Vegetable growers who farm without herbicide still send people out with hand hoes for the weeds between one plant and the next. They need a camera-guided gantry weeder: a wheeled frame, pulled and lifted by an ordinary tractor, that finds each plant and hoes around it in four rows at once.

The rows are planted in pairs, so one pair wanders against the other. The driver steers by eye and can't watch the tools. Anyone walking beside the machine must be able to stop it from either side, and the driver from the cab. The soil hides stones; striking one mustn't bend the machine, and the grower should be working again with hand tools.

The maker is a small farm-machinery fabricator. It has no dies or moulds, and only one milling machine that takes a whole frame.

| Need | Target or limit |
|---|---|
| Volume | 60 a year |
| Crop | 4 rows 300 mm apart, plants 250 mm apart |
| Working speed | 2.5 km/h |
| Steering error taken up | 100 mm each way |
| Untouched width at a plant | 140 mm or more |
| Hoeing depth | 20 to 40 mm; bed top 40 mm above the furrows |
| Soil drag | 300 N on each soil tool |
| Wheel furrows | 2.35 m between centres, 300 mm wide |
| Side slope | 10 % |
| Hitch, category 2 | lower pins 28 mm, 825 mm between inner shoulders; top pin 25.4 mm, 610 mm higher |
| Headland lift | 300 mm; the tractor's lower links rise to 950 mm |
| Tractor pitch with all wheels down | 2.5 degrees each way |
| Width, length, height | 3.0, 2.6, 1.9 m |
| Mass | 1,100 kg |
| Supply | 220 V, or 380 V with neutral, from a generator; 3.5 kW lasting |
| Protection | IP54 |

# The design

**Three plants a second**

At 2.5 km/h the machine covers 0.69 m/s, so a plant passes every 0.36 s in each row. Within that time a tool must open, pass the plant and shut again. Each row gets two knives, and four knives on a pair of rows drag with 4 × 300 = 1,200 N. That force acts near the ground, more than a metre below any beam that clears the crop, so its moment sizes most of the structure.

**Two pairs, two modules**

One toolbar for all four rows would be simplest, but it can't follow two pairs that wander apart. Four separate carriages could, but neighbours 300 mm apart leave no room for a 290 mm carriage and its play. I use two modules with a camera and two row units each. The left row unit stands 135 mm further back, because open tools reach past the middle between the rows.

The modules share one beam. Each can stand from 175 to 820 mm off the middle. With the rows evenly spaced they stand at 300, which leaves 125 mm of common shift either way.

A screw would need its own long, exposed spindle for each module. A rack serves both, so each carriage has a module 2 pinion with 30 teeth. Its 400 W servo gives 1.27 N m × 32 × 0.9 / 0.03 m = 1,200 N. A module of about 180 kg needs 180 N to hold on the 10 % slope, and a spring brake holds it when the power is off.

**A beam that holds its rails true**

The beam is a welded cage of 60 × 60 × 4 tube in S355, 2,580 mm wide and 950 deep. Size 25 profile rails run above and below its rear edge, 360 mm apart. The drag puts 1,200 × 1.42 / 0.36 = 4.7 kN on the lower rail, or 2.4 kN on each of its two blocks.

Welding pulls such a cage out of true by more than a rail allows. The rails therefore lie on pads that are milled after welding, all four on the large mill. The upright lip of an angle track shields each rail from soil.

**Legs that step over the tools**

Rear wheels close behind the beam would stand in the modules' way, so an arch of 75 × 75 × 4 tube carries each rear leg over them. It clears the carriage by 20 mm. On level ground a rear wheel carries less than a quarter of 1,100 kg, or 2.7 kN; 1.07 m behind the last saddle that gives 2.7 × 1.07 / 24.6 cm³, about 117 MPa, a third of the yield of S355. On twisted ground one wheel may carry the whole rear axle's 3.6 kN, which makes about 157 MPa, still under half. Gussets back up both mitred corners.

The legs telescope in steps of 100 mm. The front wheels carry more, about 365 kg each on the level. Bought trailer wheels, rated at 450 kg, run on taper roller bearings. Drag adds 2,400 × 0.55 / 1.62 = 0.8 kN to the front pair, a side slope loads the lower wheel further, and on twisted ground one front wheel may carry 365 kg and half the rear axle's 370, or 550 kg. That is over the rating, so the loads must be worked out from the weighed centre of gravity, and the wheels' maker must allow them at working speed, or stronger wheels be fitted.

**Raising and setting the hoes**

Each module hangs on a 60 × 60 × 8 mast with a rail on either side. Where the mast leaves its lower blocks it bears 1,200 N × 1.05 m / 22.7 cm³ = 56 MPa. An electric cylinder with 300 mm of stroke lifts it. Tractor hydraulics would add hoses and a second kind of control. The cylinder gives 2,250 N, against about 1,300 N of lifted weight.

A plastic gauge wheel rides on the bed, and its arm's angle tells the lift where the soil is. A hand screw trims each row unit by 70 mm down and 85 up.

**Knives that mirror each other**

A disc with a cut-out would have to turn in step with the plants, which stand unevenly. Two knives that swing about axes along the row can wait for each plant. Two equal gears join their shafts, so one motor drives both and they can't fall out of step. The knives overlap by 34 mm when shut and open to 158. The left shank is joggled 40 mm so that they pass.

The drag lies along the shafts, so the motor only meets the sideways push. It gives 1.27 × 32 × 44/18 × 0.9 = 89 N m, or 105 N at each knife. A swing of 13 degrees at 230 degrees a second takes 57 ms. The gears are case-hardened 16MnCr5, and the case is milled from aluminium with its bearing seats cut in one set-up.

The knives are laser-cut from 3 mm wear plate and folded. Each hangs on an M8 pivot, with an M4 bolt above it that shears on a stone. At 300 N on the blade that bolt sees 300 × 53/21 = 760 N. It should part near 1 kN on the blade.

**Hanging it on the tractor**

Hitch pins at the height of the cage would lie above the links' highest point. Braced uprights bring them down to 550 mm, which leaves 400 mm of lift at the pins. With the centre of gravity about 0.78 m behind the pins, a machine of 1,100 kg pulls 10.8 × 0.78 / 0.61 = 13.8 kN on the top link. A 140 × 60 beam and two bearers of the same tube spread this into the cage. The top pin floats 30 mm each way in slots, so the tractor can pitch 2.8 degrees without lifting a wheel. With 35 mm the rear wheels would hang so low that the lift fell 7 mm short of 300.

**Power, heat and stopping**

All eight motors run on 48 V, from three supplies in a central cabinet. That suits either mains voltage. Two filter fans move about 90 m³/h, which carries off 30 W per kelvin, so an estimated 360 W of loss warms the air by about 12 K.

Motor cables for shift and lift roll in trays on the beam. Power, data and camera cables hang in loops to a stainless box on each module, and conduits go on to the hoes. Stop buttons sit at both ends of the beam. A third, not drawn, comes with every machine, in a bought box with the reset and 6 m of cable, and is fixed within the driver's reach in the cab. It plugs into its own socket, and without it the drives stay dead. Any one of the three cuts the torque of every drive, applies the brakes and drops the mains contactor.

**Building and mending it**

At 60 a year, nearly everything is sawn, laser-cut, folded, turned, milled or bought. The cage is welded, milled and coated, then takes its cabinet, racks and rails. Hoe cases are timed and run on the bench. Each lifting frame is built complete and hung in its carriage, and the carriage then goes on to the beam. Legs, wheels and cables come last.

A shear bolt is changed with spanners. The mats of the four large filters come out from outside without tools; a fifth, small one lies behind a screwed hood. A hoe case comes off its slider by four screws, reached through the back plate.

**Check against the brief**

| Target | Verdict |
|---|---|
| 60 a year | Not yet shown: no piece needs a die or mould, but the large mill's hours for 60 cages and 120 lifting frames must be added up |
| Four rows at 300 mm | Met: they lie 150 and 450 mm either side of the middle |
| 2.5 km/h at 250 mm | To be tested: two swings take 0.11 s of 0.36 s, before acceleration; the cameras must also prove that they find each plant |
| Steering error 100 mm | Met: 125 mm |
| Pairs that wander | Missed in part: they can close by only 10 mm before the modules' buffers touch; buffer bars and cross tubes must be shortened, as far as the pairs' measured wander asks and the hoe cases and shanks allow, even with one module raised beside the other |
| Untouched width 140 mm | Met: 158 mm |
| Depth 20 to 40 mm | Missed: set to 30 mm, the blades tilt as they swing and run 21 to 38 mm deep, so the lift may err by only 1 mm, too little on soil; the stems must stand closer in, with shorter blades, at a cost in hoed width still to be worked out, and the depth then be tested |
| Drag 300 N a tool | To be tested: the mast bears only 56 MPa, but friction alone holds the right-hand lift blocks; sideways push too |
| Furrows | Met when centred: tyres run from 1,047 to 1,293 mm off the middle, within 1,025 to 1,325, though front and rear tracks differ by 80; beyond 22 mm of steering error a tyre climbs the furrow's edge, and the depth held there must be tested |
| 10 % side slope | Met for the shift: 180 N of 1,200; the lower front wheel's load is still open |
| Hitch sizes | Met: pins of 28 and 25.4 mm, 825 mm between inner shoulders, top pin 610 mm higher |
| Lift 300 mm | To be tested: the pins rise 400 mm, and the slots' play lets the rear wheels hang 1,860 × 30 / 610 = 91.5 mm lower; that leaves 308 mm, if the links don't tip the machine as they rise, which must be checked on the tractor; with the legs one hole longer only 208 mm would be left, and the hitch points would have to come 100 mm lower |
| Pitch 2.5 degrees | Met: 2.8 |
| Width, length, height | Met: 2.66, 2.31 and 1.65 m of 3.0, 2.6 and 1.9; 1.75 m with the legs one hole longer |
| 1,100 kg | Estimated at 900 kg, perhaps 990; to be weighed |
| 3.5 kW lasting | To be tested: all motors at their rating would draw 88 A × 48 V = 4.2 kW; the computer therefore holds their lasting total to 60 A, or 60 × 48 / 0.94 = 3.1 kW of mains beside some 0.3 kW for the 10 A of the 24 V supply, and the hoes must keep pace on that |
| IP54 | To be tested |
| Stones | To be tested: the M4 bolt must part before a shank bends or a lift block slips |
| Stop from both sides and cab | Met: a button at each end of the beam, and one in the cab |

One more weak spot remains. The lift blocks stand only 140 mm apart, so the lower pair takes 1,200 × 1,185/140 = 10 kN; if the floating right-hand block slips, the left one bears it all.

The model that follows still lacks three things: the shorter buffer bars and cross tubes, the stems closer in with their shorter blades, and a firmer hold for the right-hand lift blocks. All three hold up its release.

design.py (build123d, millimetres) builds the pieces and their assembly, and ends with product, the parts list, where each made piece names the folder of its shop programs. Its other words: bodies: what moves as one, the first standing still; joins: how the copies of a body hold; joints: a tree, each at 0 in the pose drawn; stops: copies that meet at the end of a range; couples: gears, screws, belts and cables; rolls: how it runs on the floor; cables: drawn only; order: each copy with the way it comes from, and how far; show: about six seconds of the product at work; along: threaded on before the wire is fixed; digs: goes into the ground; yearly: how many are made in a year; spec: the ratings, loads, sizes and flows of such a product; drives: what moves each axis; tools: tool points with their payload. Part 1 of 6:

FILE: design.py
"""Tractor-carried vegetable weeder: a four-wheeled gantry, two camera-guided modules, four in-row hoes.

x runs along the beam, y forward to the tractor, z up; the origin lies on the floor under the beam's rear face.
"""
import math
from collections import defaultdict
from functools import partial

from build123d import *
from build123d.topology.shape_core import SkipClean


# ---------------------------------------------------------------- threads
PITCH = {3: 0.5, 4: 0.7, 5: 0.8, 6: 1, 8: 1.25, 10: 1.5, 12: 1.75, 16: 2}
CLEAR = {3: 3.4, 4: 4.5, 5: 5.5, 6: 6.6, 8: 9, 10: 11, 12: 13.5, 16: 17.5}
CAP_HEAD = {3: 5.5, 4: 7, 5: 8.5, 6: 10, 8: 13, 10: 16}  # ISO 4762
BUTTON_HEAD = {3: (5.7, 1.65), 4: (7.6, 2.2), 5: (9.5, 2.75)}  # ISO 7380
HEX_FLATS = {4: 7, 5: 8, 6: 10, 8: 13, 10: 16, 12: 18, 16: 24, 24: 36}
HEX_HEAD = {4: 2.8, 6: 4, 8: 5.3, 10: 6.4, 12: 7.5, 16: 10}  # ISO 4017
LEAD_IN = 0.5  # chamfer at the mouth of a seat
SHIM_T = 1
NUT_HEIGHT = {4: 3.2, 5: 4.7, 6: 5.2, 8: 6.8, 10: 8.4, 12: 10.8, 16: 14.8, 24: 12}

# ---------------------------------------------------------------- beam cage
CAGE_W, CAGE_D = 2580, 950
CAGE_LOW, CAGE_TOP, FRONT_TOP = 1100, 1410, 1545
TUBE, TUBE_WALL = 60, 4
WINDOW_LOW, WINDOW_TOP = CAGE_LOW + TUBE, CAGE_TOP - TUBE
LONG_L, SIDE_L = CAGE_W - 2 * TUBE, CAGE_D - 2 * TUBE
POST_X = 530
BEARER_W = 100
CAP_T, GUSSET_T = 3, 5
CORNER_GUSSET = (170, 130)
VENT_D, VENT_AT = 5, 50  # lets the air out of a tube that is welded shut
TRACK_H, TRACK_T = 40, 6
SEAT_D, SEAT_PLAY, SEAT_RUN_OUT, SEAT_R = 2, 0.05, 10, 8.5  # milled seats of rails and blocks, masked from the coat
PAD_W, PAD_T = 35, 10
TRACK_SEAT = TRACK_T + PAD_T - SEAT_D
STOP_LUG_T = 20
LUG_W, LUG_H, LUG_T, LUG_REACH = 60, 40, 15, 35  # a tapped lug, where a tube's wall is too thin for a thread

# hitch to ISO 730, category 2, on a braced headstock
HITCH_T, HITCH_R = 15, 45
HITCH_SPAN, HITCH_GAP, TOP_LINK_GAP = 825, TUBE, 52
HITCH_X = (HITCH_SPAN + HITCH_GAP) / 2
HITCH_Y, HITCH_Z, TOP_LINK_Y, MAST_HEIGHT = 925, 550, 1045, 610
TOP_LINK_FLOAT = 30  # each way: the tractor may pitch 2.8 degrees while all four wheels stay down; more would cost headland lift
LOWER_PIN_D, TOP_PIN_D = 28, 25.4
PIN_HEAD_D, PIN_HEAD_H, PIN_TAIL, PIN_CROSS, LINCH_HOLE = 38, 10, 25, 8, 12
LINCH_D, LINCH_L, LINCH_HEAD_D, LINCH_HEAD_H, LINCH_RING, LINCH_WIRE = 11, 45, 15, 11, 51, 4  # DIN 11023
HEADSTOCK_H, HEADSTOCK_WALL = 140, 5
UPRIGHT_LOW, TIE_Z, STRUT_FOOT, STRUT_LEAN, HITCH_PLATE_TOP = 620, 660, 690, 35, 770

# ---------------------------------------------------------------- legs
LEG, LEG_WALL, LEG_END = 75, 4, 590
ARCH_X, ARCH_TOP = 970, 1645
ARCH_FRONT, ARCH_BEND, ARCH_REAR, ARCH_SLOPE = 870, -375, -970, 42
TOP_MITRE, KNEE_MITRE = ARCH_SLOPE / 2, (90 - ARCH_SLOPE) / 2
KNEE_Z = ARCH_TOP - (ARCH_BEND - ARCH_REAR) * math.tan(math.radians(ARCH_SLOPE))
TOP_NODE = Vector(0, ARCH_BEND + LEG / 2 * math.tan(math.radians(TOP_MITRE)), ARCH_TOP - LEG / 2)
KNEE_NODE = Vector(0, ARCH_REAR + LEG / 2, KNEE_Z - LEG / 2 * math.tan(math.radians(KNEE_MITRE)))
TOP_GUSSET, KNEE_GUSSET, GUSSET_X = 105, 85, 26
SADDLE_Y, SADDLE_GAP, LOW_SADDLE_TOP = (195, 775), 100, 1595
FOOT_W, FOOT_L, FOOT_T = 200, 220, 10
FOOT_BOLTS = [(x, y) for x in (-62, 62) for y in (-85, 85)]
SHORT_LEG_X, SHORT_LEG_Y = 1010, 690
INNER, INNER_WALL, INNER_TOP = 65, 5, 885
LEG_HOLE_D, LEG_HOLE_Z, LEG_HOLE_PITCH, LEG_HOLES = 16.5, 460, 100, 4
LEG_BOLT_Z = LEG_HOLE_Z + 2 * LEG_HOLE_PITCH
LEG_CLAMP_Z, BOSS_D, BOSS_H = 755, 28, 14
DRAIN_D, DRAIN_AT = 6, 8
ARM_W, ARM_H, ARM_WALL, ARM_L, ARM_NOSE, ARM_LOW = 70, 60, 5, 325, 60, 310
LOWER_ARM, LOWER_ARM_L, LEG_GUSSET = 50, 200, 50
KNUCKLE, KNUCKLE_LOW = 70, 225

# ---------------------------------------------------------------- road wheel, along its axle from the tyre's middle
TYRE_R, TYRE_W, TREAD_DEPTH, TREAD_PITCHES = 260, 205, 6, 40
TREAD_GROOVES, GROOVE_W, ZIGZAG = (-62, -31, 0, 31, 62), 5, 5
BEAD_R, RIM_R, RIM_W, WELL_R, RIM_T = 152, 168, 178, 135, 3  # rim 7J x 12
WHEEL_OUT = 180
DISC_Z, DISC_T = 5, 4
STUD_CIRCLE, STUDS = 114.3, 5  # wheel mounting 5 x 114.3, M12 x 1.5, 60 degree seats
STUD_HOLE, WHEEL_STUD_L, STUD_KNURL_L = 14, 38, 10
RIM_HOLE, RIM_SEAT, WHEEL_NUT_FLATS, WHEEL_NUT_H = 15, 18.5, 19, 15
HUB_D, HUB_IN, HUB_OUT, FLANGE_D, FLANGE_T, HUB_WAIST = 80, -58, 46, 150, 14, 52
TAPER_BORE, TAPER_OD, TAPER_T = 30, 62, 17.25  # bearing 30206
CUP_SEAT = TAPER_OD - 0.06
CONE_IN, CONE_OUT = -48, 40
AXLE_ROOT, AXLE_COLLAR, AXLE_SEAL, AXLE_THREAD, AXLE_TIP = 40, 50, 40, 24, 72
AXLE_WASHER_T, SEAL_W = 4, 7
HUB_CAP_D, HUB_CAP_TOP, HUB_CAP_BORE = 68, 79, 54
RING_D, RING_W, READER_H = 110, 10, 20  # travel encoder
READER_LIFT, READER_PITCH, READER_PLATE_T = RING_D / 2 + 1 + READER_H, 24, 6

# ---------------------------------------------------------------- enclosures: length, width, height of the tub, sheet
LOCKER, CABINET, BOX = (828, 189, 140, 2), (600, 500, 230, 2), (460, 240, 190, 2)
RIM_WIDTH, RIM_FRAME_T, GASKET_T, GASKET_GAP = 18, 5, 3, 2
LID_SHOULDER, LID_HOLE = 6.5, 7.5  # the lid screws' shoulders keep the gasket's gap
LOCKER_FACE = LOCKER[2] + RIM_FRAME_T + GASKET_GAP + LOCKER[3]
LOCKER_X, MULLION_AT, STOP_AT, PANEL_GAP = CAGE_W / 2 - LOCKER_FACE, -240, -340, 8
DOOR_L, DOOR_AT = LOCKER[0] / 2 - MULLION_AT - PANEL_GAP, (LOCKER[0] / 2 + MULLION_AT) / 2
HINGE_L, HINGE_W, HINGE_T, HINGE_PIN, HINGE_ROLL, HINGE_PITCH, HINGE_SCREW_Y = 600, 50, 1.2, 3.2, 30, 60, 14
HINGE_Z, HINGE_R, DOOR_SWING = WINDOW_TOP - 0.5, HINGE_PIN / 2 + HINGE_T, 183.5
DOOR_LATCHES, LATCH_DROP = (-245, 40), 65
STIFFENER, STIFFENER_WALL, STIFFENER_L, STIFFENER_DROP = 25, 1.5, 600, 37.5  # carries the latches' pull to the door's corners
LATCH_D, LATCH_NUT_H, LATCH_GRIP, LATCH_SPINDLE, CAM_L, CAM_W, CAM_T = 16, 4, LOCKER_FACE - LOCKER[2], 8, 25, 14, 2.5
CAM_RAMP, CAM_RAMP_ANGLE = 1.5, 20
STOP_PLATE, STOP_PLATE_EDGE = (80, 68), 6
LID_SCREW_PITCH = 165  # at most
CABINET_Y, CABINET_BEARER_X, CABINET_BOLT_Y = 340, 330, 190
CHASSIS_T, SPACER_H = 4, 12
FILTER_CUT, FILTER_Y, FILTER_Z, FAN, FAN_T = 125, (-90, 75), 92, 120, 38
FILTER_FLANGE, FILTER_T, FILTER_SCREW_AT, FILTER_SINK, FILTER_WALL, FILTER_BARB = 12.5, 5, 6, 2.5, 2, 0.5
MAT_T, LOUVRE_T, LOUVRE_PITCH = 10, 12, 11
HOOD_X, HOOD_Z, HOOD_FILTER_CUT = -115, 135, 60
HOOD_W, HOOD_H, HOOD_D, HOOD_FLANGE = 130, 95, 60, 20
TAB_W, TAB_LAP = 22, 15
CLINCH_HOLE = 5.4  # self-clinching nut M4
SHEET_T = 1.5
# glands: thread, place on the wall
CABINET_GLANDS = {"shift": (20, 70, 190), "lift": (20, 120, 190), "stop": (16, -190, 150)}
FLOOR_GLANDS = {"trunk": (32, 108, 195), "data": (16, 62, 195), "camera": (16, 24, 195)}  # one of each to either side
CABINET_DRAIN = (16, 150, -215)
FRONT_FITTINGS = {"mains": (32, 208, 142), "display": (16, 140, 150), "cab stop": (16, 182, 195), "left encoder": (16, -262, 160), "right encoder": (16, 262, 160)}
EARTH_X, EARTH_Z = {"mains": 275, "chassis": 195, "lid": -5}, {"mains": 90, "chassis": 50, "lid": 170}  # studs on the front wall
CHASSIS_EARTH, LID_EARTH, CAGE_EARTH = (150, 180), (-150, 150), (185, 60)
# the right locker holds the switchgear: inlet and main switch in its front end, the breaker behind its door
INLET, SWITCH_AT, SWITCH_HOLE, SWITCH_SHAFT = (40, -52, 45), (40, 45), 12, 8
SWITCH_PLATE, SWITCH_PLATE_T, SWITCH_SINK, SWITCH_BODY, SWITCH_BODY_L = 64, 6, 2.5, 58, 50
SWITCH_SCREWS = [(x, y) for x in (-24, 24) for y in (-24, 24)]
BREAKER, BREAKER_AT, BREAKER_SCREWS = (130, 86, 66), (170, 30), [(-71, 0), (71, 0)]
MAINS_GLAND, LOCKER_EARTHS = (32, 278, -20), {"inlet": (330, -64), "mains": (20, 62)}
MAINS_CLIPS = [(760, CAGE_D - TUBE / 2, WINDOW_LOW), (HITCH_X, 815, CAGE_LOW + HEADSTOCK_H)]
HOE_DRIVE_X, SIGNAL_GLAND_X = 125, -75
BOX_GLANDS = {"left hoe": (32, -HOE_DRIVE_X, 110), "right hoe": (32, HOE_DRIVE_X, 110), **{name: (20, SIGNAL_GLAND_X, 45 + 40 * k) for k, name in enumerate(("gauge", "camera", "lamps"))}}
BOX_SPARES = [(16, -198, 110), (16, -168, 80), (16, -15, 120)]  # spare entries, capped
BOX_FRONT_GLANDS = {"trunk": (32, 0, 120), "data": (16, 0, 165), "camera": (16, 0, 75)}
# electrical units: length, width, height
UNITS = {"Drive supply": (326, 41, 107), "Control supply": (215, 30, 115), "Vision computer": (200, 130, 60), "Servo drive": (140, 35, 80), "Contactor": (80, 45, 85),
         "Safety relay": (100, 45, 110), "Mains terminals": (90, 36, 45), "Fuse block": (130, 60, 40), "Control fuses": (130, 45, 55), "Braking unit": (110, 50, 60)}
UNIT_NOTCH, UNIT_FOOT_T = 12, 2
CABINET_UNITS = [*[("Drive supply", -85, y, 0) for y in (-170, -120, -70)], ("Control supply", -140, -22, 0), ("Vision computer", 170, -90, 90),
                 *[("Servo drive", x, 75, 90) for x in (-235, -190, -145, -100)],
                 ("Contactor", 125, 105, 90), ("Safety relay", 182, 85, 90), ("Mains terminals", 232, 150, 90), ("Fuse block", -25, 70, 90), ("Control fuses", 55, 70, 90), ("Braking unit", -190, 180, 0)]
BOX_UNITS = [("Servo drive", x, 15, 90) for x in (-HOE_DRIVE_X, HOE_DRIVE_X)]
BOX_BOLTS = [(x, y) for x in (-190, 190) for y in (-80, 80)]
BOARD_L, BOARD_W, BOARD_T, STANDOFF_H = 110, 80, 1.6, 10
BOARD_HOLES = [(x, y) for x in (-50, 50) for y in (-35, 35)]
BOARD_PLUGS = {"data": (20, 33), "drives": (-25, 33), "gauge": (-30, -33), "lamps": (30, -33)}

# ---------------------------------------------------------------- side shift
MODULE_X, SHIFT_OUT, SHIFT_IN = 590, 230, 415
# profile rails: width, height, waist, height with block, block's width, length, steel length, hole pitches, screw, counterbore depth
RAIL_25 = dict(w=23, h=22, waist=16.6, top=40, block_w=48, block_l=84, steel=58, along=35, across=35, screw=6, sink=9, deep=8)
RAIL_20 = dict(w=20, h=17.5, waist=14.6, top=30, block_w=44, block_l=77.5, steel=50.5, along=36, across=32, screw=5, sink=8.5, deep=7)
RAIL_PITCH = 60
SHIFT_RAIL_L, SHIFT_RAIL_X, SHIFT_RAIL_Y, SHIFT_BLOCK_X = 940, 500, 36, 95
BUFFER_D, BUFFER_H, BUFFER_STUD, BUFFER_RISE = 40, 20, 8, 13
MODULES_TOUCH = 590  # between centres, the buffers of the two carriages meet; at 2000 N they give 10
FENDER_D, FENDER_H, FENDER_STUD, FENDER_Y, FENDER_Z = 40, 20, 12, -29, 1130
TRAY_W, TRAY_H, TRAY_T, TRAY_X, TRAY_L, TRAY_Z = 60, 30, 3, 595, 390, 1352  # the motor cables roll in it
TRAY_CLIP_X, SHELF_CLIP_X, CLIP_Y = 430, 50, 73
# cable clamp: bore, width, band with its rubber, both legs, from its middle to the screw and to the end
CLIP_D, CLIP_W, CLIP_T, CLIP_LEGS, CLIP_SCREW, CLIP_END = 20, 12, 2.3, 1.8, 17.5, 23.5
STUD_L, STUD_FLANGE = 16, (11, 1)  # weld stud M5; its flange, masked from the coat, bears the terminal
MODULE_M, BACKLASH, HOE_BACKLASH = 2, 0.15, 0.1  # off the teeth of each wheel and rack
RACK_TEETH, RACK_W, RACK_LOW = 191, 20, 1210
RACK_L = RACK_TEETH * math.pi * MODULE_M
RACK_BAR_W, RACK_BAR_H, RACK_BAR_L = 40, 22, 2430
RACK_SCREWS = [100 + 200 * k for k in range(6)]
RACK_SEATS = (POST_X - TUBE / 2, LONG_L / 2)  # the faces that carry its lugs
RACK_BAR_BOLTS = [s * (x - LUG_REACH) for s in (-1, 1) for x in RACK_SEATS]
RACK_BOLT_Z = RACK_LOW - SHIM_T - RACK_BAR_H / 2
RACK_BOLT_HOLE, RACK_BOLT_SINK = 10, (18, 10)  # the bar floats 1 each way on its screws, and is gauged from the top rail's seat
SHIFT_TEETH, SHIFT_MOTOR_X = 30, 108
SHIFT_PINION_Z = RACK_LOW + RACK_W - MODULE_M + SHIFT_TEETH * MODULE_M / 2
# right-angle servo gearmotor: flange 60, spigot 50, bolt circle 70, shaft 14 with a 5 mm key
HEAD_W, HEAD_D, SPIGOT_D, SPIGOT_H, MOTOR_SHAFT, MOTOR_SHAFT_L = 62, 70, 50, 5, 14, 42
SPIGOT_BORE, MOTOR_KEY_L = SPIGOT_D + 0.02, 32
HEAD_BOLTS = [(x, y) for x in (-24.75, 24.75) for y in (-24.75, 24.75)]
SERVO_W, SERVO_L, BRAKED_L, ADAPTER_L, PLUG_H = 60, 105, 130, 20, 12
PINION_HUB_D, PINION_FROM, PINION_SCREW_Z = 28, 8, 14  # a pinion is pushed on cold, H7 on k6, over the key; a set screw holds it
SHIFT_FACE, HOE_FACE = (21, 43), (28, 50)
HEAD_FLANGE_T, HEAD_FLUTE = 10, 12  # the hoe's head is screwed from outside, down its fluted corners
SHIFT_BEARING, SHIFT_SHOULDER = (25, 42, 9), (30, 1.5)  # bearing 61905 on the pinion's free end takes two thirds of the tooth load
# the bracket of that bearing, about the pinion's axis
BRACKET_BACK, BRACKET_TOP, BRACKET_NOSE, BRACKET_WALL, BRACKET_ROOM, BRACKET_R = 75, 57, 26, 11.5, 35, 11
BRACKET_SCREWS, BRACKET_SINK, BRACKET_SEAT_D, BRACKET_LIP = [(-64, -15), (-64, 46), (-26, 46)], (14, 12), 9.5, 37

# ---------------------------------------------------------------- carriage and lift
CARRIAGE_W, CARRIAGE_LOW, CARRIAGE_TOP = 290, 1000, 1550
WEB_Y, WEB_T, CARRIAGE_SIDE_T = -54, 8, 6
WEB_REAR = WEB_Y - WEB_T
WEB_SLOT_X, WEB_SLOT_W, WEB_SLOTS, WEB_WINDOW_Z = 108, 30, (1130, 1335), 1510
SHELF_FRONT, TOP_SHELF_T, LOW_SHELF_T = 62, 12, 15
SHELF_OFF = TRACK_SEAT + RAIL_25["top"] - SEAT_D
TOP_SHELF_Z, LOW_SHELF_Z = CAGE_TOP + SHELF_OFF, CAGE_LOW - SHELF_OFF - LOW_SHELF_T
TOP_SHOULDER = SHIFT_RAIL_Y - RAIL_25["block_w"] / 2
LOW_SHOULDER = TOP_SHOULDER - 2  # the top blocks lie on their shoulder; the low ones follow their rail
LOW_SHELF_SCREWS, WASHER_T = (-120, -92, 92, 120), 1.6
MAST, MAST_WALL, MAST_Y, MAST_LOW, MAST_TOP = 60, 8, -104, 540, 1555
LIFT, LIFT_RAIL_L, LIFT_BLOCK_Z = 300, 540, (1065, 1205)
LIFT_RAIL_Z = MAST_TOP - LIFT_RAIL_L / 2
MAST_SEAT = MAST / 2 - SEAT_D
# The left rail is the master: set screws push its blocks against the rear wall of their channel. The right blocks float, and are tightened where their rail puts them.
CHANNEL_PLAY, FLOAT_HOLE, PUSH_SCREW_X, PUSH_SCREW_L = 1, 6, -48, 35
CHANNEL_X, CHANNEL_W, CHANNEL_D = MAST_SEAT + RAIL_20["top"] + SHIM_T, RAIL_20["block_w"] + 2 * CHANNEL_PLAY, 4
CHEEK_X, CHEEK_T, CHEEK_REAR = CHANNEL_X - CHANNEL_D, 15, -138
RIB_T, RIB_Z = 6, (1062, 1388)
BRIDGE_W, BRIDGE_T = 146, 8
BRIDGE_REAR = CHEEK_REAR - BRIDGE_T
GUARD_W, GUARD_REAR, GUARD_LOW, GUARD_TOP = 110, -300, 1100, 1500
GUARD_SCREWS = [(x, z) for x in (-65, 65) for z in (1125, 1300, 1475)]
MESH_D, MESH_PITCH, MESH_ROW = 9, 15, 13
CYLINDER, CYLINDER_Y, CYLINDER_LOW, CYLINDER_TOP = 64, -182, 985, 1430
BELT_CASE_H, LIFT_MOTOR_OFFSET, LIFT_MOTOR_L = 55, 76, 150
CYLINDER_BOLTS = [(x, y) for x in (-23, 23) for y in (-23, 23)]
LIFT_HEAD_W, LIFT_HEAD_L, LIFT_HEAD_T, HEAD_GUSSET_H = 100, 76, 12, 50
ROD_D, EYE_D, EYE_W, EYE_Z, EYE_FLOAT, ROD_LUG_T = 30, 36, 20, 925, 1, 10

# ---------------------------------------------------------------- lifting frame
FRAME_T, FRAME_TOP, FRAME_REAR, FRAME_NOSE, FRAME_LOW, NOSE_LOW = 8, 780, -205, 695, 480, 720
GAUGE_POST, GAUGE_POST_LOW = (290, 370), 415
CROSS_D, CROSS_WALL, CROSS_L, CROSS_Y, CROSS_Z = 40, 5, 530, (36, -165), 716
CROSS_X = -65  # the tubes stand out to one side, and end 50 short of the next module's when the buffers are squeezed
SLEEVE_D, SLEEVE_L, SLEEVE_ROUGH, SLEEVE_BORE, SLEEVE_WAY = 62, 30, 39.8, 40.6, 43  # bored in line and to pitch after welding; the way through the plate is wider
CROSS_RISE = 0.25  # the frame's set bolts press the tubes against the top of the bores
DECK_T, BOX_Y = 6, 230
POD_Y, POD_W, POD_L, POD_TOP, POD_LOW, POD_END_T, POD_HOOD_H = 650, 120, 184, 715, 565, 8, 100
POD_BEAM_W, POD_BEAM_T = 108, 12
TONGUE_L, TONGUE_H, TONGUE_SCREWS = 76, 60, (-29, 29)
TONGUE_PLAY = 1.5  # milled off the side away from the knob
POD_BOLT_Y, POD_KNOB_Y, POD_BOLT_Z = POD_Y - 22, POD_Y + 18, 752
KNOB_D, KNOB_HUB, KNOB_H = 63, 26, 38
POD_TILT = 20  # the camera looks from straight down to this far ahead
CAMERA_W, CAMERA_H, LENS_D, LENS_H, CAMERA_SCREWS = 44, 60, 36, 45, (-15, 15)
LAMP_W, LAMP_H, LAMP_Y, LAMP_Z, LAMP_PITCH = 30, 24, 38, 600, 16
POD_BEAM_SCREWS = (-35, 35)
POD_GLAND_X, POD_GLAND_Z = 65, 660
GAUGE_Y, GAUGE_Z, GAUGE_ARM, GAUGE_DROP, GAUGE_SWING = 330, 485, 200, 63, 70  # in work the wheel can still rise 100
GAUGE_ARM_W, GAUGE_ARM_T, GAUGE_ARM_X, SCRAPER_REACH, SCRAPER_T = 36, 6, -26, 135, 8
SCRAPER_SCREWS = (-126, -114)
GAUGE_D, GAUGE_W, GAUGE_EDGE, GAUGE_BEVEL = 225, 28, 8, 25
GAUGE_SHAFT, GAUGE_BUSH, GAUGE_HUB_D, GAUGE_HUB_L, GAUGE_HUB_X = 16, 22, 30, 54.4, -0.6  # 1.6 of end play, and 0.8 with the narrowest mast and the coat
STOP_BAR_D, STOP_BAR_AT = 16, 45
GAUGE_BEARING, GAUGE_SPACER = (12, 28, 8), (12.3, 16)  # bearing 6001
SENSOR_D, SENSOR_H, SENSOR_PITCH = 36, 18, 48

# ---------------------------------------------------------------- row unit, from the face between slider and gear case
ROWS = {"left": (-150, -390), "right": (150, -255)}
ROW_ARM_T, ROW_ARM_TOP, ROW_ARM_FRONT = 6, 760, 80
ROW_ARM_GAP, ROW_ARM_IN = 54, 24  # two arms, their sleeves and the back plate make a box, whose middle lies inboard of the row
ROW_SLEEVE_L, ROW_SLEEVE_NECK, ROW_SLEEVE_Z = 78, 50, CROSS_Z + 2 * CROSS_RISE
ROW_BOLT_PITCH, ROW_BOLT_L, LONG_NUT_H = 32, 60, 30  # two set bolts on each sleeve, at 12 N m, press the tube against the bottom of its bore; their jam nuts reach over the arms
SLIDE_W, SLIDE_D, SLIDE_LOW, SLIDE_TOP, BACK_T, BACK_GAP = 150, 45, 545, 890, 8, 2
ROD_BLOCK_H, GUIDE_D, GUIDE_X, BLOCK_SCREWS = 25, 20, 50, (-25, 25)
SLIDER_LOW, SLIDER_H, SPINDLE_WAY, GUIDE_BUSH, GUIDE_BUSH_L = 640, 140, 24, 25, 25
DEPTH_DOWN, DEPTH_UP = SLIDER_LOW - SLIDE_LOW - ROD_BLOCK_H, SLIDE_TOP - ROD_BLOCK_H - SLIDER_LOW - SLIDER_H
SPINDLE_D, SPINDLE_LEAD, JOURNAL_D, JOURNAL_BUSH, SPINDLE_TOP = 16, 2, 12, 16, 985  # lead screw Tr16 x 2
NUT_D, NUT_L, NUT_FLANGE, NUT_FLANGE_T, NUT_SCREW_X, NUT_RECESS_W, NUT_RECESS_H = 28, 25, 48, 10, 19, 52, 16
COUNTER, COUNTER_SCREW = (56, 42, 32), (20, -10)
HANDWHEEL_D, HANDWHEEL_H, HANDWHEEL_HUB, CRANK_R, CRANK_D, CRANK_L = 80, 30, 28, 29, 17, 48
LOCK_Z, LOCK_SCREW_L = 6, 30  # a wing screw clamps the spindle
HOE_Z, HOE_TEETH, HOE_PINION_TEETH, PINION_ANGLE = 700, 44, 18, 110
HOE_X = HOE_TEETH * MODULE_M / 2
PINION_REACH = (HOE_TEETH + HOE_PINION_TEETH) * MODULE_M / 2
PINION_AT = (-HOE_X + PINION_REACH * math.cos(math.radians(PINION_ANGLE)), PINION_REACH * math.sin(math.radians(PINION_ANGLE)))
CASE_W, CASE_H, CASE_UP, CASE_T, CASE_FLOOR, CASE_WALL, CASE_R, LID_T = 216, 172, 21, 47, 23, 14, 13, 27
CASE_BOLTS = [(x, y) for x in (-22, 22) for y in (-30, 30)]
CASE_BOLT_SINK, ACCESS_D = 9, 16  # with the slider wound up, a key reaches them through the back plate
LID_SCREWS = [(x, CASE_UP + y) for x in (-101, 0, 101) for y in (-79, 79)]
LID_DOWELS, DOWEL_HOLE = [(-101, -20), (101, 40)], 5.02
HOE_BEARING, HOE_CUP_W, HOE_SEAL, CUP_RELIEF = (30, 55, 17), 13, 47, (49, 2)  # taper roller bearing 32006, with room for a puller behind its cup
HOE_SEAT = HOE_BEARING[1] - 0.03
PINION_BEARING, PINION_RELIEF = (25, 47, 12), (40, 2)  # bearing 6005 carries the pinion's free end
PINION_SEAT = PINION_BEARING[1] - 0.03
CASE_CLIP_X = -92
GEAR_BORE, GEAR_PRESS, GEAR_W, GEAR_BOSS = 35, 0.05, 20, 39
TAPER_ROOT, ARM_TAPER, TAPER_DRAW, ARM_WASHER_D, ARM_WASHER_T = 29, 1 / 10, 2, 40, 6  # drawn by its screw, the arm's cone holds 240 N m; the key only times it
GEAR_KEY, ARM_KEY = (10, 8, 18, 5), (6, 6, 18, 4)  # DIN 6885: width, height, length, depth in the shaft
HOE_ARM_AT, HOE_ARM_T, HOE_HUB_R, HOE_ARM_W, HOE_ARM_L, ARM_SPLAY = 77, 25, 25, 60, 150, 4
SHANK_GROOVE_TOP, SHANK_GROOVE_D, SHANK_GROOVE_R = -108, 5, 6.5
HOE_SHUT, HOE_OPEN = -8, 5  # the knives overlap by 34, and open to 158
HOE_OVERRUN, STOP_REACH, STOP_WINDOW, STOP_PIN, STOP_PIN_IN, STOP_SLEEVE_D = 0.4, 50, 30, (10, 40), 15, 18  # a sleeved pin in a window of each arm ends its swing
SHANK_T, SHANK_HEAD_W, SHANK_STRAP, SHANK_W, SHANK_OUT, SHANK_Z = 10, 52, 48, 36, 106, (-116, -175, -270, -340)
SHANK_GROOVE_W, SHANK_HOLE = SHANK_HEAD_W + 0.4, 8.5
SHANK_BOLT_PITCH, SHANK_BOLT_Z, STEM_BOLTS = 24, -136, (-303, -325)
KEEPER_H, KEEPER_T = 28, 8  # clamps the shank below its holes, so that it bends at its full section
JOGGLE, JOGGLE_ANGLE, SHANK_BEND_R = 40, 35, 30
STEM_W, STEM_D, STEM_TOP, STEM_LOW = 16, 20, -290, -400
KNIFE_PIVOT, PIVOT_HOLE, SHEAR_AT, SHEAR_HOLE = (2, -372), 8.1, (-4, -352), 4.1
KNIFE_Z, KNIFE_T, KNIFE_L, KNIFE_W, KNIFE_H, KNIFE_R, KNIFE_ROOT, KNIFE_SWEEP, KNIFE_BEVEL = -425, 3, 100, 30, 81, 12, 20, 22, 20
COVER_FRONT, COVER_REAR, COVER_LOW, COVER_TOP, COVER_CHAMFER = -12, -162, 628, 890, 16
COVER_SCREW_Y, COVER_SCREW_Z = -CASE_T - LID_T / 2, (665, 758)
COVER_LIP, COVER_FLOOR_D, FLOOR_SCREW_PITCH, FLOOR_SCREW_Y = 18, 45, 26, COVER_REAR + 11
STAY = 10
STAY_IN = SHEET_T + STAY / 2
COVER_STAYS = [(COVER_FRONT - 14, COVER_TOP - STAY_IN), (COVER_REAR + 24, COVER_TOP - STAY_IN), (COVER_REAR + STAY_IN, COVER_LOW + 22)]

X, Y, Z = Vector(1, 0, 0), Vector(0, 1, 0), Vector(0, 0, 1)
STANDING, HANGING = (Align.CENTER, Align.CENTER, Align.MIN), (Align.CENTER, Align.CENTER, Align.MAX)
SIDES = {"left": -1, "right": 1}


# ================================================================ features that many pieces share
def polar(length, degrees):
    return Vector(length * math.cos(math.radians(degrees)), length * math.sin(math.radians(degrees)))


def grid(xs, ys):
    return [(x, y) for x in xs for y in ys]


def row(count, pitch):
    return [(k - (count - 1) / 2) * pitch for k in range(count)]


def rail_holes(length):
    return row(int((length - 16) // RAIL_PITCH) + 1, RAIL_PITCH)


def holes(plane, spots, d, depth):
    """Plain holes into the open part, from a plane whose normal points out of it."""
    with Locations(plane), Locations(*spots):
        Cylinder(d / 2, depth, align=HANGING, mode=Mode.SUBTRACT)


def lead_ins(plane, spots, d):
    with Locations(plane), Locations(*spots):
        Cone(d / 2 - LEAD_IN, d / 2 + LEAD_IN, 2 * LEAD_IN, align=HANGING, mode=Mode.SUBTRACT)


def seats(plane, spots, d, depth):
    """Bores for bearings, bushes and seals."""
    holes(plane, spots, d, depth)
    lead_ins(plane, spots, d)


def underside(z=0):
    """The plane of a face that looks down; its y runs the other way."""
    return Plane((0, 0, z), x_dir=X, z_dir=-Z)


def blind_threads(plane, spots, d, depth):
    """Tapped holes, drilled two pitches deeper than their thread."""
    holes(plane, spots, d, depth)
    holes(plane, spots, round(d - PITCH[d], 1), depth + 2 * PITCH[d])


def circles(spots, d):
    """Holes in the open sketch."""
    with Locations(*spots):
        Circle(d / 2, mode=Mode.SUBTRACT)


def outline(*corners, mode=Mode.ADD):
    """A polygon in the open sketch; a corner (x, y, r) is rounded."""
    points = [Vector(*c[:2]) for c in corners]
    if sum(a.cross(b).Z for a, b in zip(points, points[1:] + points[:1])) < 0:
        points.reverse()
    shape = Face(Wire.make_polygon(points))
    for x, y, radius in [c for c in corners if len(c) == 3]:
        shape = shape.fillet_2d(radius, shape.vertices().sort_by_distance((x, y, 0))[:1])
    add(shape, mode=mode)


def folded(path, t, r):
    """The section of sheet whose one face follows the path; the metal lies to its left, with inside radius r."""
    points = [Vector(*p) for p in path]
    ways = [(b - a).normalized() for a, b in zip(points, points[1:])]
    near, far = [], []
    for point, before, after in zip(points, ways[:1] + ways, ways + ways[-1:]):
        across = point + Z.cross(before + after) * t / (1 + before.dot(after))
        turn = before.cross(after).Z
        radii = ([], []) if abs(turn) < 1e-6 else ([r + t], [r]) if turn > 0 else ([r], [r + t])
        near.append((point.X, point.Y, *radii[0]))
        far.append((across.X, across.Y, *radii[1]))
    outline(*near, *far[::-1])


def mesh(width, height, d=MESH_D):
    """Staggered hole centres in a field about the origin."""
    count = int((width - d) // MESH_PITCH) + 1
    return [(x, y) for k, y in enumerate(row(int((height - d) // MESH_ROW) + 1, MESH_ROW)) for x in row(count - k % 2, MESH_PITCH)]


def turned(profile):
    """A body of revolution about z through (diameter, z)."""
    with BuildPart() as body:
        with BuildSketch(Plane.XZ):
            outline(*[(d / 2, *rest) for d, *rest in profile])
        revolve(axis=Axis.Z)
    return body.part


def ring_profile(bore, d, low, top, edge=0.5):
    return [(bore + 2 * edge, low), (d - 2 * edge, low), (d, low + edge), (d, top - edge), (d - 2 * edge, top), (bore + 2 * edge, top), (bore, top - edge), (bore, low + edge)]


def tube(w, h, wall, length, mitres=(0, 0), vent=False, vent_at=VENT_AT):
    """Hollow section along z from 0; a mitre leaves the +x side longer."""
    with BuildPart() as bar:
        with BuildSketch(Plane.XY.offset(-w)):
            RectangleRounded(w, h, 1.5 * wall)
            RectangleRounded(w - 2 * wall, h - 2 * wall, 0.5 * wall, mode=Mode.SUBTRACT)
        extrude(amount=length + 2 * w)
        for z, way, mitre in zip((0, length), (1, -1), mitres):
            split(bisect_by=Plane((0, 0, z), z_dir=(math.tan(math.radians(mitre)), 0, way)), keep=Keep.TOP)
        if vent:
            holes(Plane.XZ.offset(h / 2), [(0, vent_at)], VENT_D, wall)
    return bar.part


def plate(w, h, t, r=0, drilled=()):
    """A rectangular plate about the origin, with (spots, diameter) for each size of hole."""
    with BuildPart() as sheet:
        with BuildSketch():
            RectangleRounded(w, h, r) if r else Rectangle(w, h)
            for spots, d in drilled:
                circles(spots, d)
        extrude(amount=t)
    return sheet.part


def gusset(a, b, angle, t, clip=8):
    """A triangle with legs a and b; its corner is clipped to clear the weld."""
    with BuildPart() as web:
        with BuildSketch():
            outline((clip, 0), (a, 0), tuple(polar(b, angle))[:2], tuple(polar(clip, angle))[:2])
        extrude(amount=t)
    return web.part


def involute_teeth(teeth, backlash):
    """A spur gear's face: 20 degrees, a tooth on +x."""
    pitch_r = teeth * MODULE_M / 2
    base, root, tip = pitch_r * math.cos(math.radians(20)), pitch_r - 1.25 * MODULE_M, pitch_r + MODULE_M
    roll = lambda r: math.tan(math.acos(base / r)) - math.acos(base / r)
    half = lambda r: math.degrees((math.pi * MODULE_M / 2 - backlash) / (2 * pitch_r) + roll(pitch_r) - roll(r))
    start = max(base, root)
    radii = [start + (tip - start) * (k / 4) ** 1.5 for k in range(5)]
    with BuildLine(mode=Mode.PRIVATE) as tooth:
        for side in (-1, 1):
            Spline(*[polar(r, side * half(r)) for r in radii])
            if root < base:
                Line(polar(root, side * half(base)), polar(base, side * half(base)))
        CenterArc((0, 0), tip, -half(tip), 2 * half(tip))
        CenterArc((0, 0), root, half(start), 360 / teeth - 2 * half(start))
    return Face(Wire([edge.rotate(Axis.Z, 360 * k / teeth) for k in range(teeth) for edge in tooth.edges()]))


def keyway(bore, width, depth, angle=0):
    """A hub's keyway in the open sketch."""
    Rectangle(bore / 2 + depth, width, rotation=angle, align=(Align.MIN, Align.CENTER))


# ================================================================ beam cage
def make_long_tube():
    return tube(TUBE, TUBE, TUBE_WALL, LONG_L, vent=True)


def make_side_tube():
    return tube(TUBE, TUBE, TUBE_WALL, SIDE_L, vent=True)


HINGE_SCREWS = row(HINGE_L // HINGE_PITCH, HINGE_PITCH)


def hinge_tube(s):
    """The side tube over a locker, tapped for the door's hinge."""
    with BuildPart() as head:
        add(make_side_tube())
        holes(Plane((-s * TUBE / 2, HINGE_Z + HINGE_SCREW_Y - WINDOW_TOP - TUBE / 2, SIDE_L / 2 + DOOR_AT), x_dir=Z, z_dir=-X * s), grid(HINGE_SCREWS, [0]), 4, TUBE_WALL)
    return head.part


def make_left_hinge_tube():
    return hinge_tube(-1)


def make_right_hinge_tube():
    return hinge_tube(1)


def make_top_rear_tube():
    """The long tube that is tapped for the tab of the cabinet's hood."""
    with BuildPart() as head:
        add(make_long_tube())
        holes(Plane((-TUBE / 2, 0, LONG_L / 2 + HOOD_X), z_dir=-X), [(0, 0)], 4, TUBE_WALL)
    return head.part


def make_rear_post():
    return tube(TUBE, TUBE, TUBE_WALL, CAGE_TOP - CAGE_LOW, vent=True)


def make_front_post():
    return tube(TUBE, TUBE, TUBE_WALL, FRONT_TOP - CAGE_LOW, vent=True)


def make_window_post():
    return tube(TUBE, TUBE, TUBE_WALL, WINDOW_TOP - WINDOW_LOW, vent=True)


def make_leg_bearer():
    return tube(BEARER_W, TUBE, TUBE_WALL, SIDE_L, vent=True)


def make_cabinet_bearer():
    return tube(TUBE, TUBE, TUBE_WALL, SIDE_L, vent=True)


def make_post_cap():
    return plate(TUBE - 4, TUBE - 4, CAP_T, 6)


def make_corner_gusset():
    return gusset(*CORNER_GUSSET, 90, GUSSET_T)


def make_track():
    """An angle whose upright lip keeps soil off the shift rails."""
    with BuildPart() as track:
        with BuildSketch(Plane.YZ):
            outline((0, 0), (TUBE, 0), (TUBE, TRACK_T), (TRACK_T, TRACK_T), (TRACK_T, TRACK_H), (0, TRACK_H))
        extrude(amount=CAGE_W / 2, both=True)
    return track.part


def make_rail_pad():
    """The shoulder of its seat is the rail's datum"""
    with BuildPart() as pad:
        Box(SHIFT_RAIL_L, PAD_W, PAD_T, align=STANDING)
        with Locations((0, -RAIL_25["w"] / 2, PAD_T)):
            Box(SHIFT_RAIL_L, PAD_W, SEAT_D, align=(Align.CENTER, Align.MIN, Align.MAX), mode=Mode.SUBTRACT)
        holes(Plane.XY.offset(PAD_T), grid(rail_holes(SHIFT_RAIL_L), [0]), 6, PAD_T)
    return pad.part


def make_track_end():
    return plate(TUBE - TRACK_T, TRACK_H - TRACK_T, GUSSET_T)


BUFFER_Z = SHELF_OFF + BUFFER_RISE
STOP_LUG_TOP = BUFFER_Z + BUFFER_D / 2 + 2


def make_stop_lug():
    with BuildPart() as lug:
        with BuildSketch():
            outline((TRACK_T, TRACK_T), (TUBE, TRACK_T), (TUBE, STOP_LUG_TOP, 8), (TRACK_T, STOP_LUG_TOP, 8))
            circles([(SHIFT_RAIL_Y, BUFFER_Z)], 8)
        extrude(amount=STOP_LUG_T)
    return lug.part


def make_tapped_lug():
    """Its +x end is welded; the thread is cut on the welded cage."""
    return plate(LUG_W, LUG_H, LUG_T, drilled=[([(LUG_W / 2 - LUG_REACH, 0)], 8)])


def make_cable_tray():
    with BuildPart() as tray:
        with BuildSketch(Plane.YZ):
            outline((0, 0), (TRAY_W, 0), (TRAY_W, TRAY_T), (TRAY_T, TRAY_T), (TRAY_T, TRAY_H), (0, TRAY_H))
        extrude(amount=TRAY_L / 2, both=True)
    return tray.part


def make_rack_bar():
    with BuildPart() as bar:
        Box(RACK_BAR_L, RACK_BAR_W, RACK_BAR_H)
        rear, under = Plane.XZ.offset(RACK_BAR_W / 2), underside(-RACK_BAR_H / 2)
        holes(rear, grid(RACK_BAR_BOLTS, [0]), RACK_BOLT_HOLE, RACK_BAR_W)
        holes(rear, grid(RACK_BAR_BOLTS, [0]), *RACK_BOLT_SINK)
        spots = [(s * x, (RACK_BAR_W - RACK_W) / 2) for s in (-1, 1) for x in RACK_SCREWS]
        holes(under, spots, CLEAR[6], RACK_BAR_H)
    return bar.part


def make_rack():
    """Each end is the middle of a gap, so that two racks join in pitch."""
    pitch, line, lean = math.pi * MODULE_M, RACK_W - MODULE_M, math.tan(math.radians(20))
    gap = lambda z: pitch / 4 + BACKLASH / 2 + (z - line) * lean
    root = line - 1.25 * MODULE_M
    tooth = [(gap(root), root), (gap(RACK_W), RACK_W), (pitch - gap(RACK_W), RACK_W), (pitch - gap(root), root)]
    with BuildPart() as rack:
        with BuildSketch(Plane.XZ):
            outline((0, 0), (0, root), *[(k * pitch + x, z) for k in range(RACK_TEETH) for x, z in tooth], (RACK_L, root), (RACK_L, 0))
        extrude(amount=RACK_W / 2, both=True)
        blind_threads(underside(), [(x, 0) for x in RACK_SCREWS], 6, 10.5)
    return rack.part


def make_rack_shim():
    """Sets the pinion's backlash"""
    return plate(RACK_L, RACK_W, SHIM_T, drilled=[([(x - RACK_L / 2, 0) for x in RACK_SCREWS], CLEAR[6])])


UPRIGHT_L, TIE_L, STRUT_L = CAGE_LOW - UPRIGHT_LOW, HITCH_SPAN - 2 * HITCH_T, (CAGE_LOW - STRUT_FOOT) / math.cos(math.radians(STRUT_LEAN))
STRUT_MITRES = (90 - STRUT_LEAN, STRUT_LEAN)


def make_hitch_bearer():
    """Carries the rear of the cage when the tractor lifts it"""
    return tube(TUBE, HEADSTOCK_H, HEADSTOCK_WALL, SIDE_L, vent=True)


def make_bearer_cap():
    return plate(TUBE - 4, HEADSTOCK_H - TUBE - 2, CAP_T, 4)


def make_hitch_beam():
    """Lies flat, against the top link's pull"""
    return tube(HEADSTOCK_H, TUBE, HEADSTOCK_WALL, HITCH_SPAN, vent=True)


def make_hitch_upright():
    return tube(TUBE, TUBE, TUBE_WALL, UPRIGHT_L, vent=True)


def make_hitch_strut():
    return tube(TUBE, TUBE, TUBE_WALL, STRUT_L, STRUT_MITRES, vent=True, vent_at=STRUT_L / 2)


def make_hitch_tie():
    return tube(TUBE, TUBE, TUBE_WALL, TIE_L, vent=True)


def make_lower_hitch_plate():
    """Half a clevis, and the gusset over upright and strut"""
    front, rear = HITCH_Y + HITCH_R, HITCH_Y - HITCH_R
    with BuildPart() as lug:
        with BuildSketch():
            outline((rear, HITCH_Z - HITCH_R, HITCH_R - 5), (front, HITCH_Z - HITCH_R, HITCH_R - 5), (front, STRUT_FOOT, 40), (CAGE_D - 10, HITCH_PLATE_TOP, 10),
                    (CAGE_D - 2 * TUBE - 10, HITCH_PLATE_TOP, 10), (rear, UPRIGHT_LOW, 40))
            circles([(HITCH_Y, HITCH_Z)], LOWER_PIN_D + 0.7)
        extrude(amount=HITCH_T)
    return lug.part


def make_top_link_plate():
    reach, nose, root = TOP_LINK_Y - CAGE_D, TOP_LINK_FLOAT + HITCH_R, TUBE - 8
    with BuildPart() as lug:
        with BuildSketch():
            outline((-reach, root), (-reach, -root), (nose, -HITCH_R, HITCH_R - 5), (nose, HITCH_R, HITCH_R - 5))
            SlotOverall(2 * TOP_LINK_FLOAT + TOP_PIN_D, TOP_PIN_D + 0.3, mode=Mode.SUBTRACT)
        extrude(amount=HITCH_T)
    return lug.part


def pin_profile(d, gap):
    tip = gap + 2 * HITCH_T + PIN_TAIL
    return [(0, -PIN_HEAD_H), (PIN_HEAD_D - 2, -PIN_HEAD_H), (PIN_HEAD_D, 1 - PIN_HEAD_H), (PIN_HEAD_D, 0), (d, 0), (d, tip - 4), (d - 4, tip), (0, tip)]


def hitch_pin(d, gap):
    with BuildPart() as pin:
        add(turned(pin_profile(d, gap)))
        holes(Plane.YZ.offset(d / 2), [(0, gap + 2 * HITCH_T + PIN_CROSS)], LINCH_HOLE, d)
    return pin.part


def make_lower_hitch_pin():
    return hitch_pin(LOWER_PIN_D, HITCH_GAP)


def make_top_link_pin():
    return hitch_pin(TOP_PIN_D, TOP_LINK_GAP)


# ================================================================ legs
ARCH_TOP_L, ARCH_SLOPE_L, ARCH_LEG_L = ARCH_FRONT - TOP_NODE.Y, (TOP_NODE - KNEE_NODE).length, KNEE_NODE.Z - LEG_END
SHORT_LEG_L = CAGE_LOW - FOOT_T - LEG_END


def make_arch_top():
    return tube(LEG, LEG, LEG_WALL, ARCH_TOP_L, (0, TOP_MITRE))


def make_arch_slope():
    return tube(LEG, LEG, LEG_WALL, ARCH_SLOPE_L, (TOP_MITRE, KNEE_MITRE))


def outer_leg(length, mitre):
    """Runs along +z from its top end at z = 0 to its foot, its +x side to the rear."""
    with BuildPart() as leg:
        add(tube(LEG, LEG, LEG_WALL, length, (mitre, 0)))
        holes(Plane.YZ.offset(LEG / 2), [(0, length + LEG_END - LEG_BOLT_Z)], LEG_HOLE_D, LEG)
        holes(Plane.XZ.offset(LEG / 2), [(0, length + LEG_END - LEG_CLAMP_Z)], CLEAR[12], LEG_WALL)
    return leg.part


def make_arch_leg():
    return outer_leg(ARCH_LEG_L, KNEE_MITRE)


def make_short_leg():
    return outer_leg(SHORT_LEG_L, 0)


def make_arch_cap():
    return plate(LEG - 2, LEG - 2, CAP_T, 5)


def make_top_gusset():
    return gusset(TOP_GUSSET, TOP_GUSSET, 180 - ARCH_SLOPE, GUSSET_T)

def make_knee_gusset():
    return gusset(KNEE_GUSSET, KNEE_GUSSET, 90 + ARCH_SLOPE, GUSSET_T)


def saddle(top):
    high, seat, jaw = top - CAGE_TOP - FOOT_T, ARCH_TOP - LEG - CAGE_TOP - FOOT_T, LEG / 2 + 0.5
    with BuildPart() as cradle:
        with BuildSketch():
            outline((-FOOT_W / 2, 0), (FOOT_W / 2, 0), (FOOT_W / 2, high, 12), (jaw, high), (jaw, seat, 4), (-jaw, seat, 4), (-jaw, high), (-FOOT_W / 2, high, 12))
        extrude(amount=FOOT_T)
    return cradle.part


def make_tall_saddle():
    return saddle(ARCH_TOP)


def make_low_saddle():
    return saddle(LOW_SADDLE_TOP)


def make_clamp_plate():
    return plate(FOOT_W, FOOT_L, FOOT_T, 10, [(FOOT_BOLTS, CLEAR[16])])


def make_clamp_boss():
    with BuildPart() as boss:
        Cylinder(BOSS_D / 2, BOSS_H, align=STANDING)
        holes(Plane.XY.offset(BOSS_H), [(0, 0)], 12, BOSS_H)
    return boss.part


def inner_leg(low):
    with BuildPart() as leg:
        add(tube(INNER, INNER, INNER_WALL, INNER_TOP - low))
        holes(Plane.XZ.offset(INNER / 2), [(0, LEG_HOLE_Z - low + k * LEG_HOLE_PITCH) for k in range(LEG_HOLES)], LEG_HOLE_D, INNER)
        holes(Plane.XZ.offset(INNER / 2), [(0, DRAIN_AT)], DRAIN_D, INNER_WALL)
    return leg.part


def make_front_inner_leg():
    return inner_leg(ARM_LOW)


def make_rear_inner_leg():
    return inner_leg(ARM_LOW + ARM_H)


def make_wheel_arm():
    return tube(ARM_W, ARM_H, ARM_WALL, ARM_L)


def make_leg_gusset():
    return gusset(LEG_GUSSET, LEG_GUSSET, 90, GUSSET_T, DRAIN_AT + 2 * DRAIN_D)


def make_lower_arm():
    return tube(LOWER_ARM, LOWER_ARM, TUBE_WALL, LOWER_ARM_L)


def make_knuckle():
    """The axle's bore lies along z."""
    with BuildPart() as block:
        with Locations((KNUCKLE_LOW - TYRE_R, 0, 0)):
            Box(ARM_LOW - KNUCKLE_LOW, KNUCKLE, KNUCKLE, align=(Align.MIN, Align.CENTER, Align.CENTER))
        holes(Plane.XY.offset(KNUCKLE / 2), [(0, 0)], AXLE_ROOT, KNUCKLE)
    return block.part


AXLE_HEEL, AXLE_SHOULDER, AXLE_NECK = -WHEEL_OUT - KNUCKLE / 2, -WHEEL_OUT + KNUCKLE / 2, CONE_OUT - 2
AXLE_PROFILE = [(0, AXLE_HEEL), (AXLE_ROOT - 2.2, AXLE_HEEL), (AXLE_ROOT - 0.2, AXLE_HEEL + 1), (AXLE_ROOT - 0.2, AXLE_SHOULDER), (AXLE_COLLAR, AXLE_SHOULDER),
                (AXLE_COLLAR, HUB_IN - 4), (AXLE_SEAL, HUB_IN - 4), (AXLE_SEAL, CONE_IN - 2), (AXLE_SEAL - 2, CONE_IN), (TAPER_BORE - 0.02, CONE_IN),
                (TAPER_BORE - 0.02, AXLE_NECK - 1), (TAPER_BORE - 2, AXLE_NECK), (AXLE_THREAD, AXLE_NECK), (AXLE_THREAD, AXLE_TIP - 1.5), (AXLE_THREAD - 3, AXLE_TIP), (0, AXLE_TIP)]


def make_stub_axle():
    return turned(AXLE_PROFILE)


HUB_PROFILE = [(TAPER_OD + 2, HUB_IN), (HUB_D - 2, HUB_IN), (HUB_D, HUB_IN + 1), (HUB_D, DISC_Z - FLANGE_T), (FLANGE_D - 2, DISC_Z - FLANGE_T),
               (FLANGE_D, DISC_Z - FLANGE_T + 1), (FLANGE_D, DISC_Z - 1), (FLANGE_D - 2, DISC_Z), (HUB_D, DISC_Z), (HUB_D, HUB_OUT - 2), (HUB_D - 4, HUB_OUT),
               (TAPER_OD + 1, HUB_OUT), (CUP_SEAT, HUB_OUT - 0.5), (CUP_SEAT, CONE_OUT - TAPER_T), (HUB_WAIST, CONE_OUT - TAPER_T),
               (HUB_WAIST, CONE_IN + TAPER_T), (CUP_SEAT, CONE_IN + TAPER_T), (CUP_SEAT, HUB_IN + 1)]
STUD_SPOTS = [tuple(polar(STUD_CIRCLE / 2, 360 * k / STUDS))[:2] for k in range(STUDS)]


def make_hub():
    with BuildPart() as hub:
        add(turned(HUB_PROFILE))
        holes(Plane.XY.offset(DISC_Z), STUD_SPOTS, STUD_HOLE, FLANGE_T)
    return hub.part


CAP_FIT = CUP_SEAT + 0.09
HUB_CAP_PROFILE = [(HUB_CAP_BORE, CONE_OUT - 1), (CAP_FIT - 1, CONE_OUT - 1), (CAP_FIT, CONE_OUT), (CAP_FIT, HUB_OUT), (HUB_CAP_D, HUB_OUT), (HUB_CAP_D, HUB_CAP_TOP - 4),
                   (HUB_CAP_D - 8, HUB_CAP_TOP), (0, HUB_CAP_TOP), (0, HUB_CAP_TOP - 4), (HUB_CAP_BORE, HUB_CAP_TOP - 4)]


def make_hub_cap():
    return turned(HUB_CAP_PROFILE)


READER_REACH = WHEEL_OUT - INNER / 2 + HUB_IN + RING_W / 2


def make_reader_plate():
    with BuildPart() as bracket:
        with BuildSketch():
            outline((0, -20), (READER_REACH + 12, -20, 5), (READER_REACH + 12, 20, 5), (0, 20))
            circles(grid([READER_REACH], row(2, READER_PITCH)), CLEAR[4])
        extrude(amount=READER_PLATE_T)
    return bracket.part


# ================================================================ enclosures: a folded tub, two welded ends, a tapped rim, a gasket and a lid
def tub(size, rear=(), front=(), floor=()):
    """Holes are (spots, diameter), the spots as (x, z) on the walls."""
    length, width, height, t = size
    with BuildPart() as shell:
        with BuildSketch(Plane.YZ):
            folded([(-width / 2, height), (-width / 2, 0), (width / 2, 0), (width / 2, height)], t, t)
        extrude(amount=length / 2 - t, both=True)
        for plane, drilled in ((Plane.XZ.offset(width / 2), rear), (Plane.XZ.offset(t - width / 2), front), (Plane.XY.offset(t), floor)):
            for spots, d in drilled:
                holes(plane, spots, d, t)
    return shell.part


def tub_end(size, drilled=()):
    _, width, height, t = size
    with BuildPart() as end:
        with BuildSketch():
            outline((-width / 2, 0, 2 * t), (width / 2, 0, 2 * t), (width / 2, height), (-width / 2, height))
            for spots, d in drilled:
                circles(spots, d)
        extrude(amount=t)
    return end.part


def rim_frame(size, t, screws, d, mullion=None):
    length, width = size[:2]
    with BuildPart() as frame:
        with BuildSketch():
            RectangleRounded(length, width, 2)
            RectangleRounded(length - 2 * RIM_WIDTH, width - 2 * RIM_WIDTH, 4, mode=Mode.SUBTRACT)
            if mullion is not None:
                with Locations((mullion, 0)):
                    Rectangle(2 * RIM_WIDTH, width - RIM_WIDTH)
            circles(screws, d)
        extrude(amount=t)
    return frame.part


def lid_screws(size):
    xs, ys = (row(count + 1, span / count) for span in (size[0] - RIM_WIDTH, size[1] - RIM_WIDTH) for count in [math.ceil(span / LID_SCREW_PITCH)])
    return grid(xs, (ys[0], ys[-1])) + grid((xs[0], xs[-1]), ys[1:-1])


def gland_holes(*fittings):
    return [([(u, z)], d + 0.3) for d, u, z in fittings]


PANEL_L, PANEL_AT = LOCKER[0] / 2 + MULLION_AT - PANEL_GAP, (MULLION_AT - LOCKER[0] / 2) / 2
LOCKER_EDGES = row(2, LOCKER[1] - RIM_WIDTH)
PANEL_SCREWS = grid(row(2, 130), LOCKER_EDGES)
LOCKER_SCREWS = [(PANEL_AT + x, y) for x, y in PANEL_SCREWS]
STOP_PLATE_SCREWS, STOP_HOLE = grid(*[row(2, size - 2 * STOP_PLATE_EDGE) for size in STOP_PLATE]), 22.3  # IEC 60947-5-1, 22 mm
CABINET_BOLTS = grid(row(2, 2 * (CABINET_BEARER_X - TUBE / 2 - LUG_REACH)), row(2, 2 * CABINET_BOLT_Y))
HOOD_SCREWS = row(2, HOOD_W + HOOD_FLANGE + 2)
HOOD_NUTS = [(HOOD_X + x, HOOD_Z) for x in HOOD_SCREWS]
BREAKER_NUTS = [(BREAKER_AT[0] + x, BREAKER_AT[1] + y) for x, y in BREAKER_SCREWS]


def filter_screws(cut, u=0, z=0):
    return [(u + a, z + b) for a, b in grid(*[row(2, cut + 2 * FILTER_SCREW_AT)] * 2)]


def filter_openings(plane, spots, cut):
    """Square cut-outs with the holes for their clinch nuts, in a wall of the open part."""
    with BuildSketch(plane, mode=Mode.PRIVATE) as openings, Locations(*spots):
        RectangleRounded(cut, cut, 3)
        with Locations(*filter_screws(cut)):
            Circle(CLINCH_HOLE / 2)
    extrude(openings.sketch, amount=-CABINET[3], mode=Mode.SUBTRACT)


def make_locker_tub():
    return tub(LOCKER, floor=gland_holes((16, STOP_AT, 0)))


def make_locker_end():
    return tub_end(LOCKER)


def make_switch_locker_tub():
    return tub(LOCKER, floor=[*gland_holes((16, STOP_AT, 0), MAINS_GLAND), (BREAKER_NUTS, CLINCH_HOLE)])


def make_switch_locker_end():
    return tub_end(LOCKER, [*gland_holes(INLET), ([SWITCH_AT], SWITCH_HOLE), ([Vector(SWITCH_AT) + spot for spot in SWITCH_SCREWS], CLEAR[4])])


def make_locker_rim():
    return rim_frame(LOCKER, RIM_FRAME_T, LOCKER_SCREWS, 5, MULLION_AT)


def make_locker_gasket():
    return rim_frame(LOCKER, GASKET_T, LOCKER_SCREWS, LID_HOLE, MULLION_AT)


def make_locker_door():
    return plate(DOOR_L, LOCKER[1] - 2, LOCKER[3], 5, [(grid(DOOR_LATCHES, [-LATCH_DROP]), LATCH_D + 0.3)])


def make_door_stiffener():
    return tube(STIFFENER, STIFFENER, STIFFENER_WALL, STIFFENER_L)


def make_stop_panel():
    middle = STOP_AT - PANEL_AT
    return plate(PANEL_L, LOCKER[1] - 2, LOCKER[3], 5, [(PANEL_SCREWS, LID_HOLE), ([(middle, 0)], STOP_HOLE), ([(middle + x, y) for x, y in STOP_PLATE_SCREWS], 3)])


def make_stop_plate():
    return plate(*STOP_PLATE, SHEET_T, 3, [([(0, 0)], STOP_HOLE), (STOP_PLATE_SCREWS, CLEAR[3])])
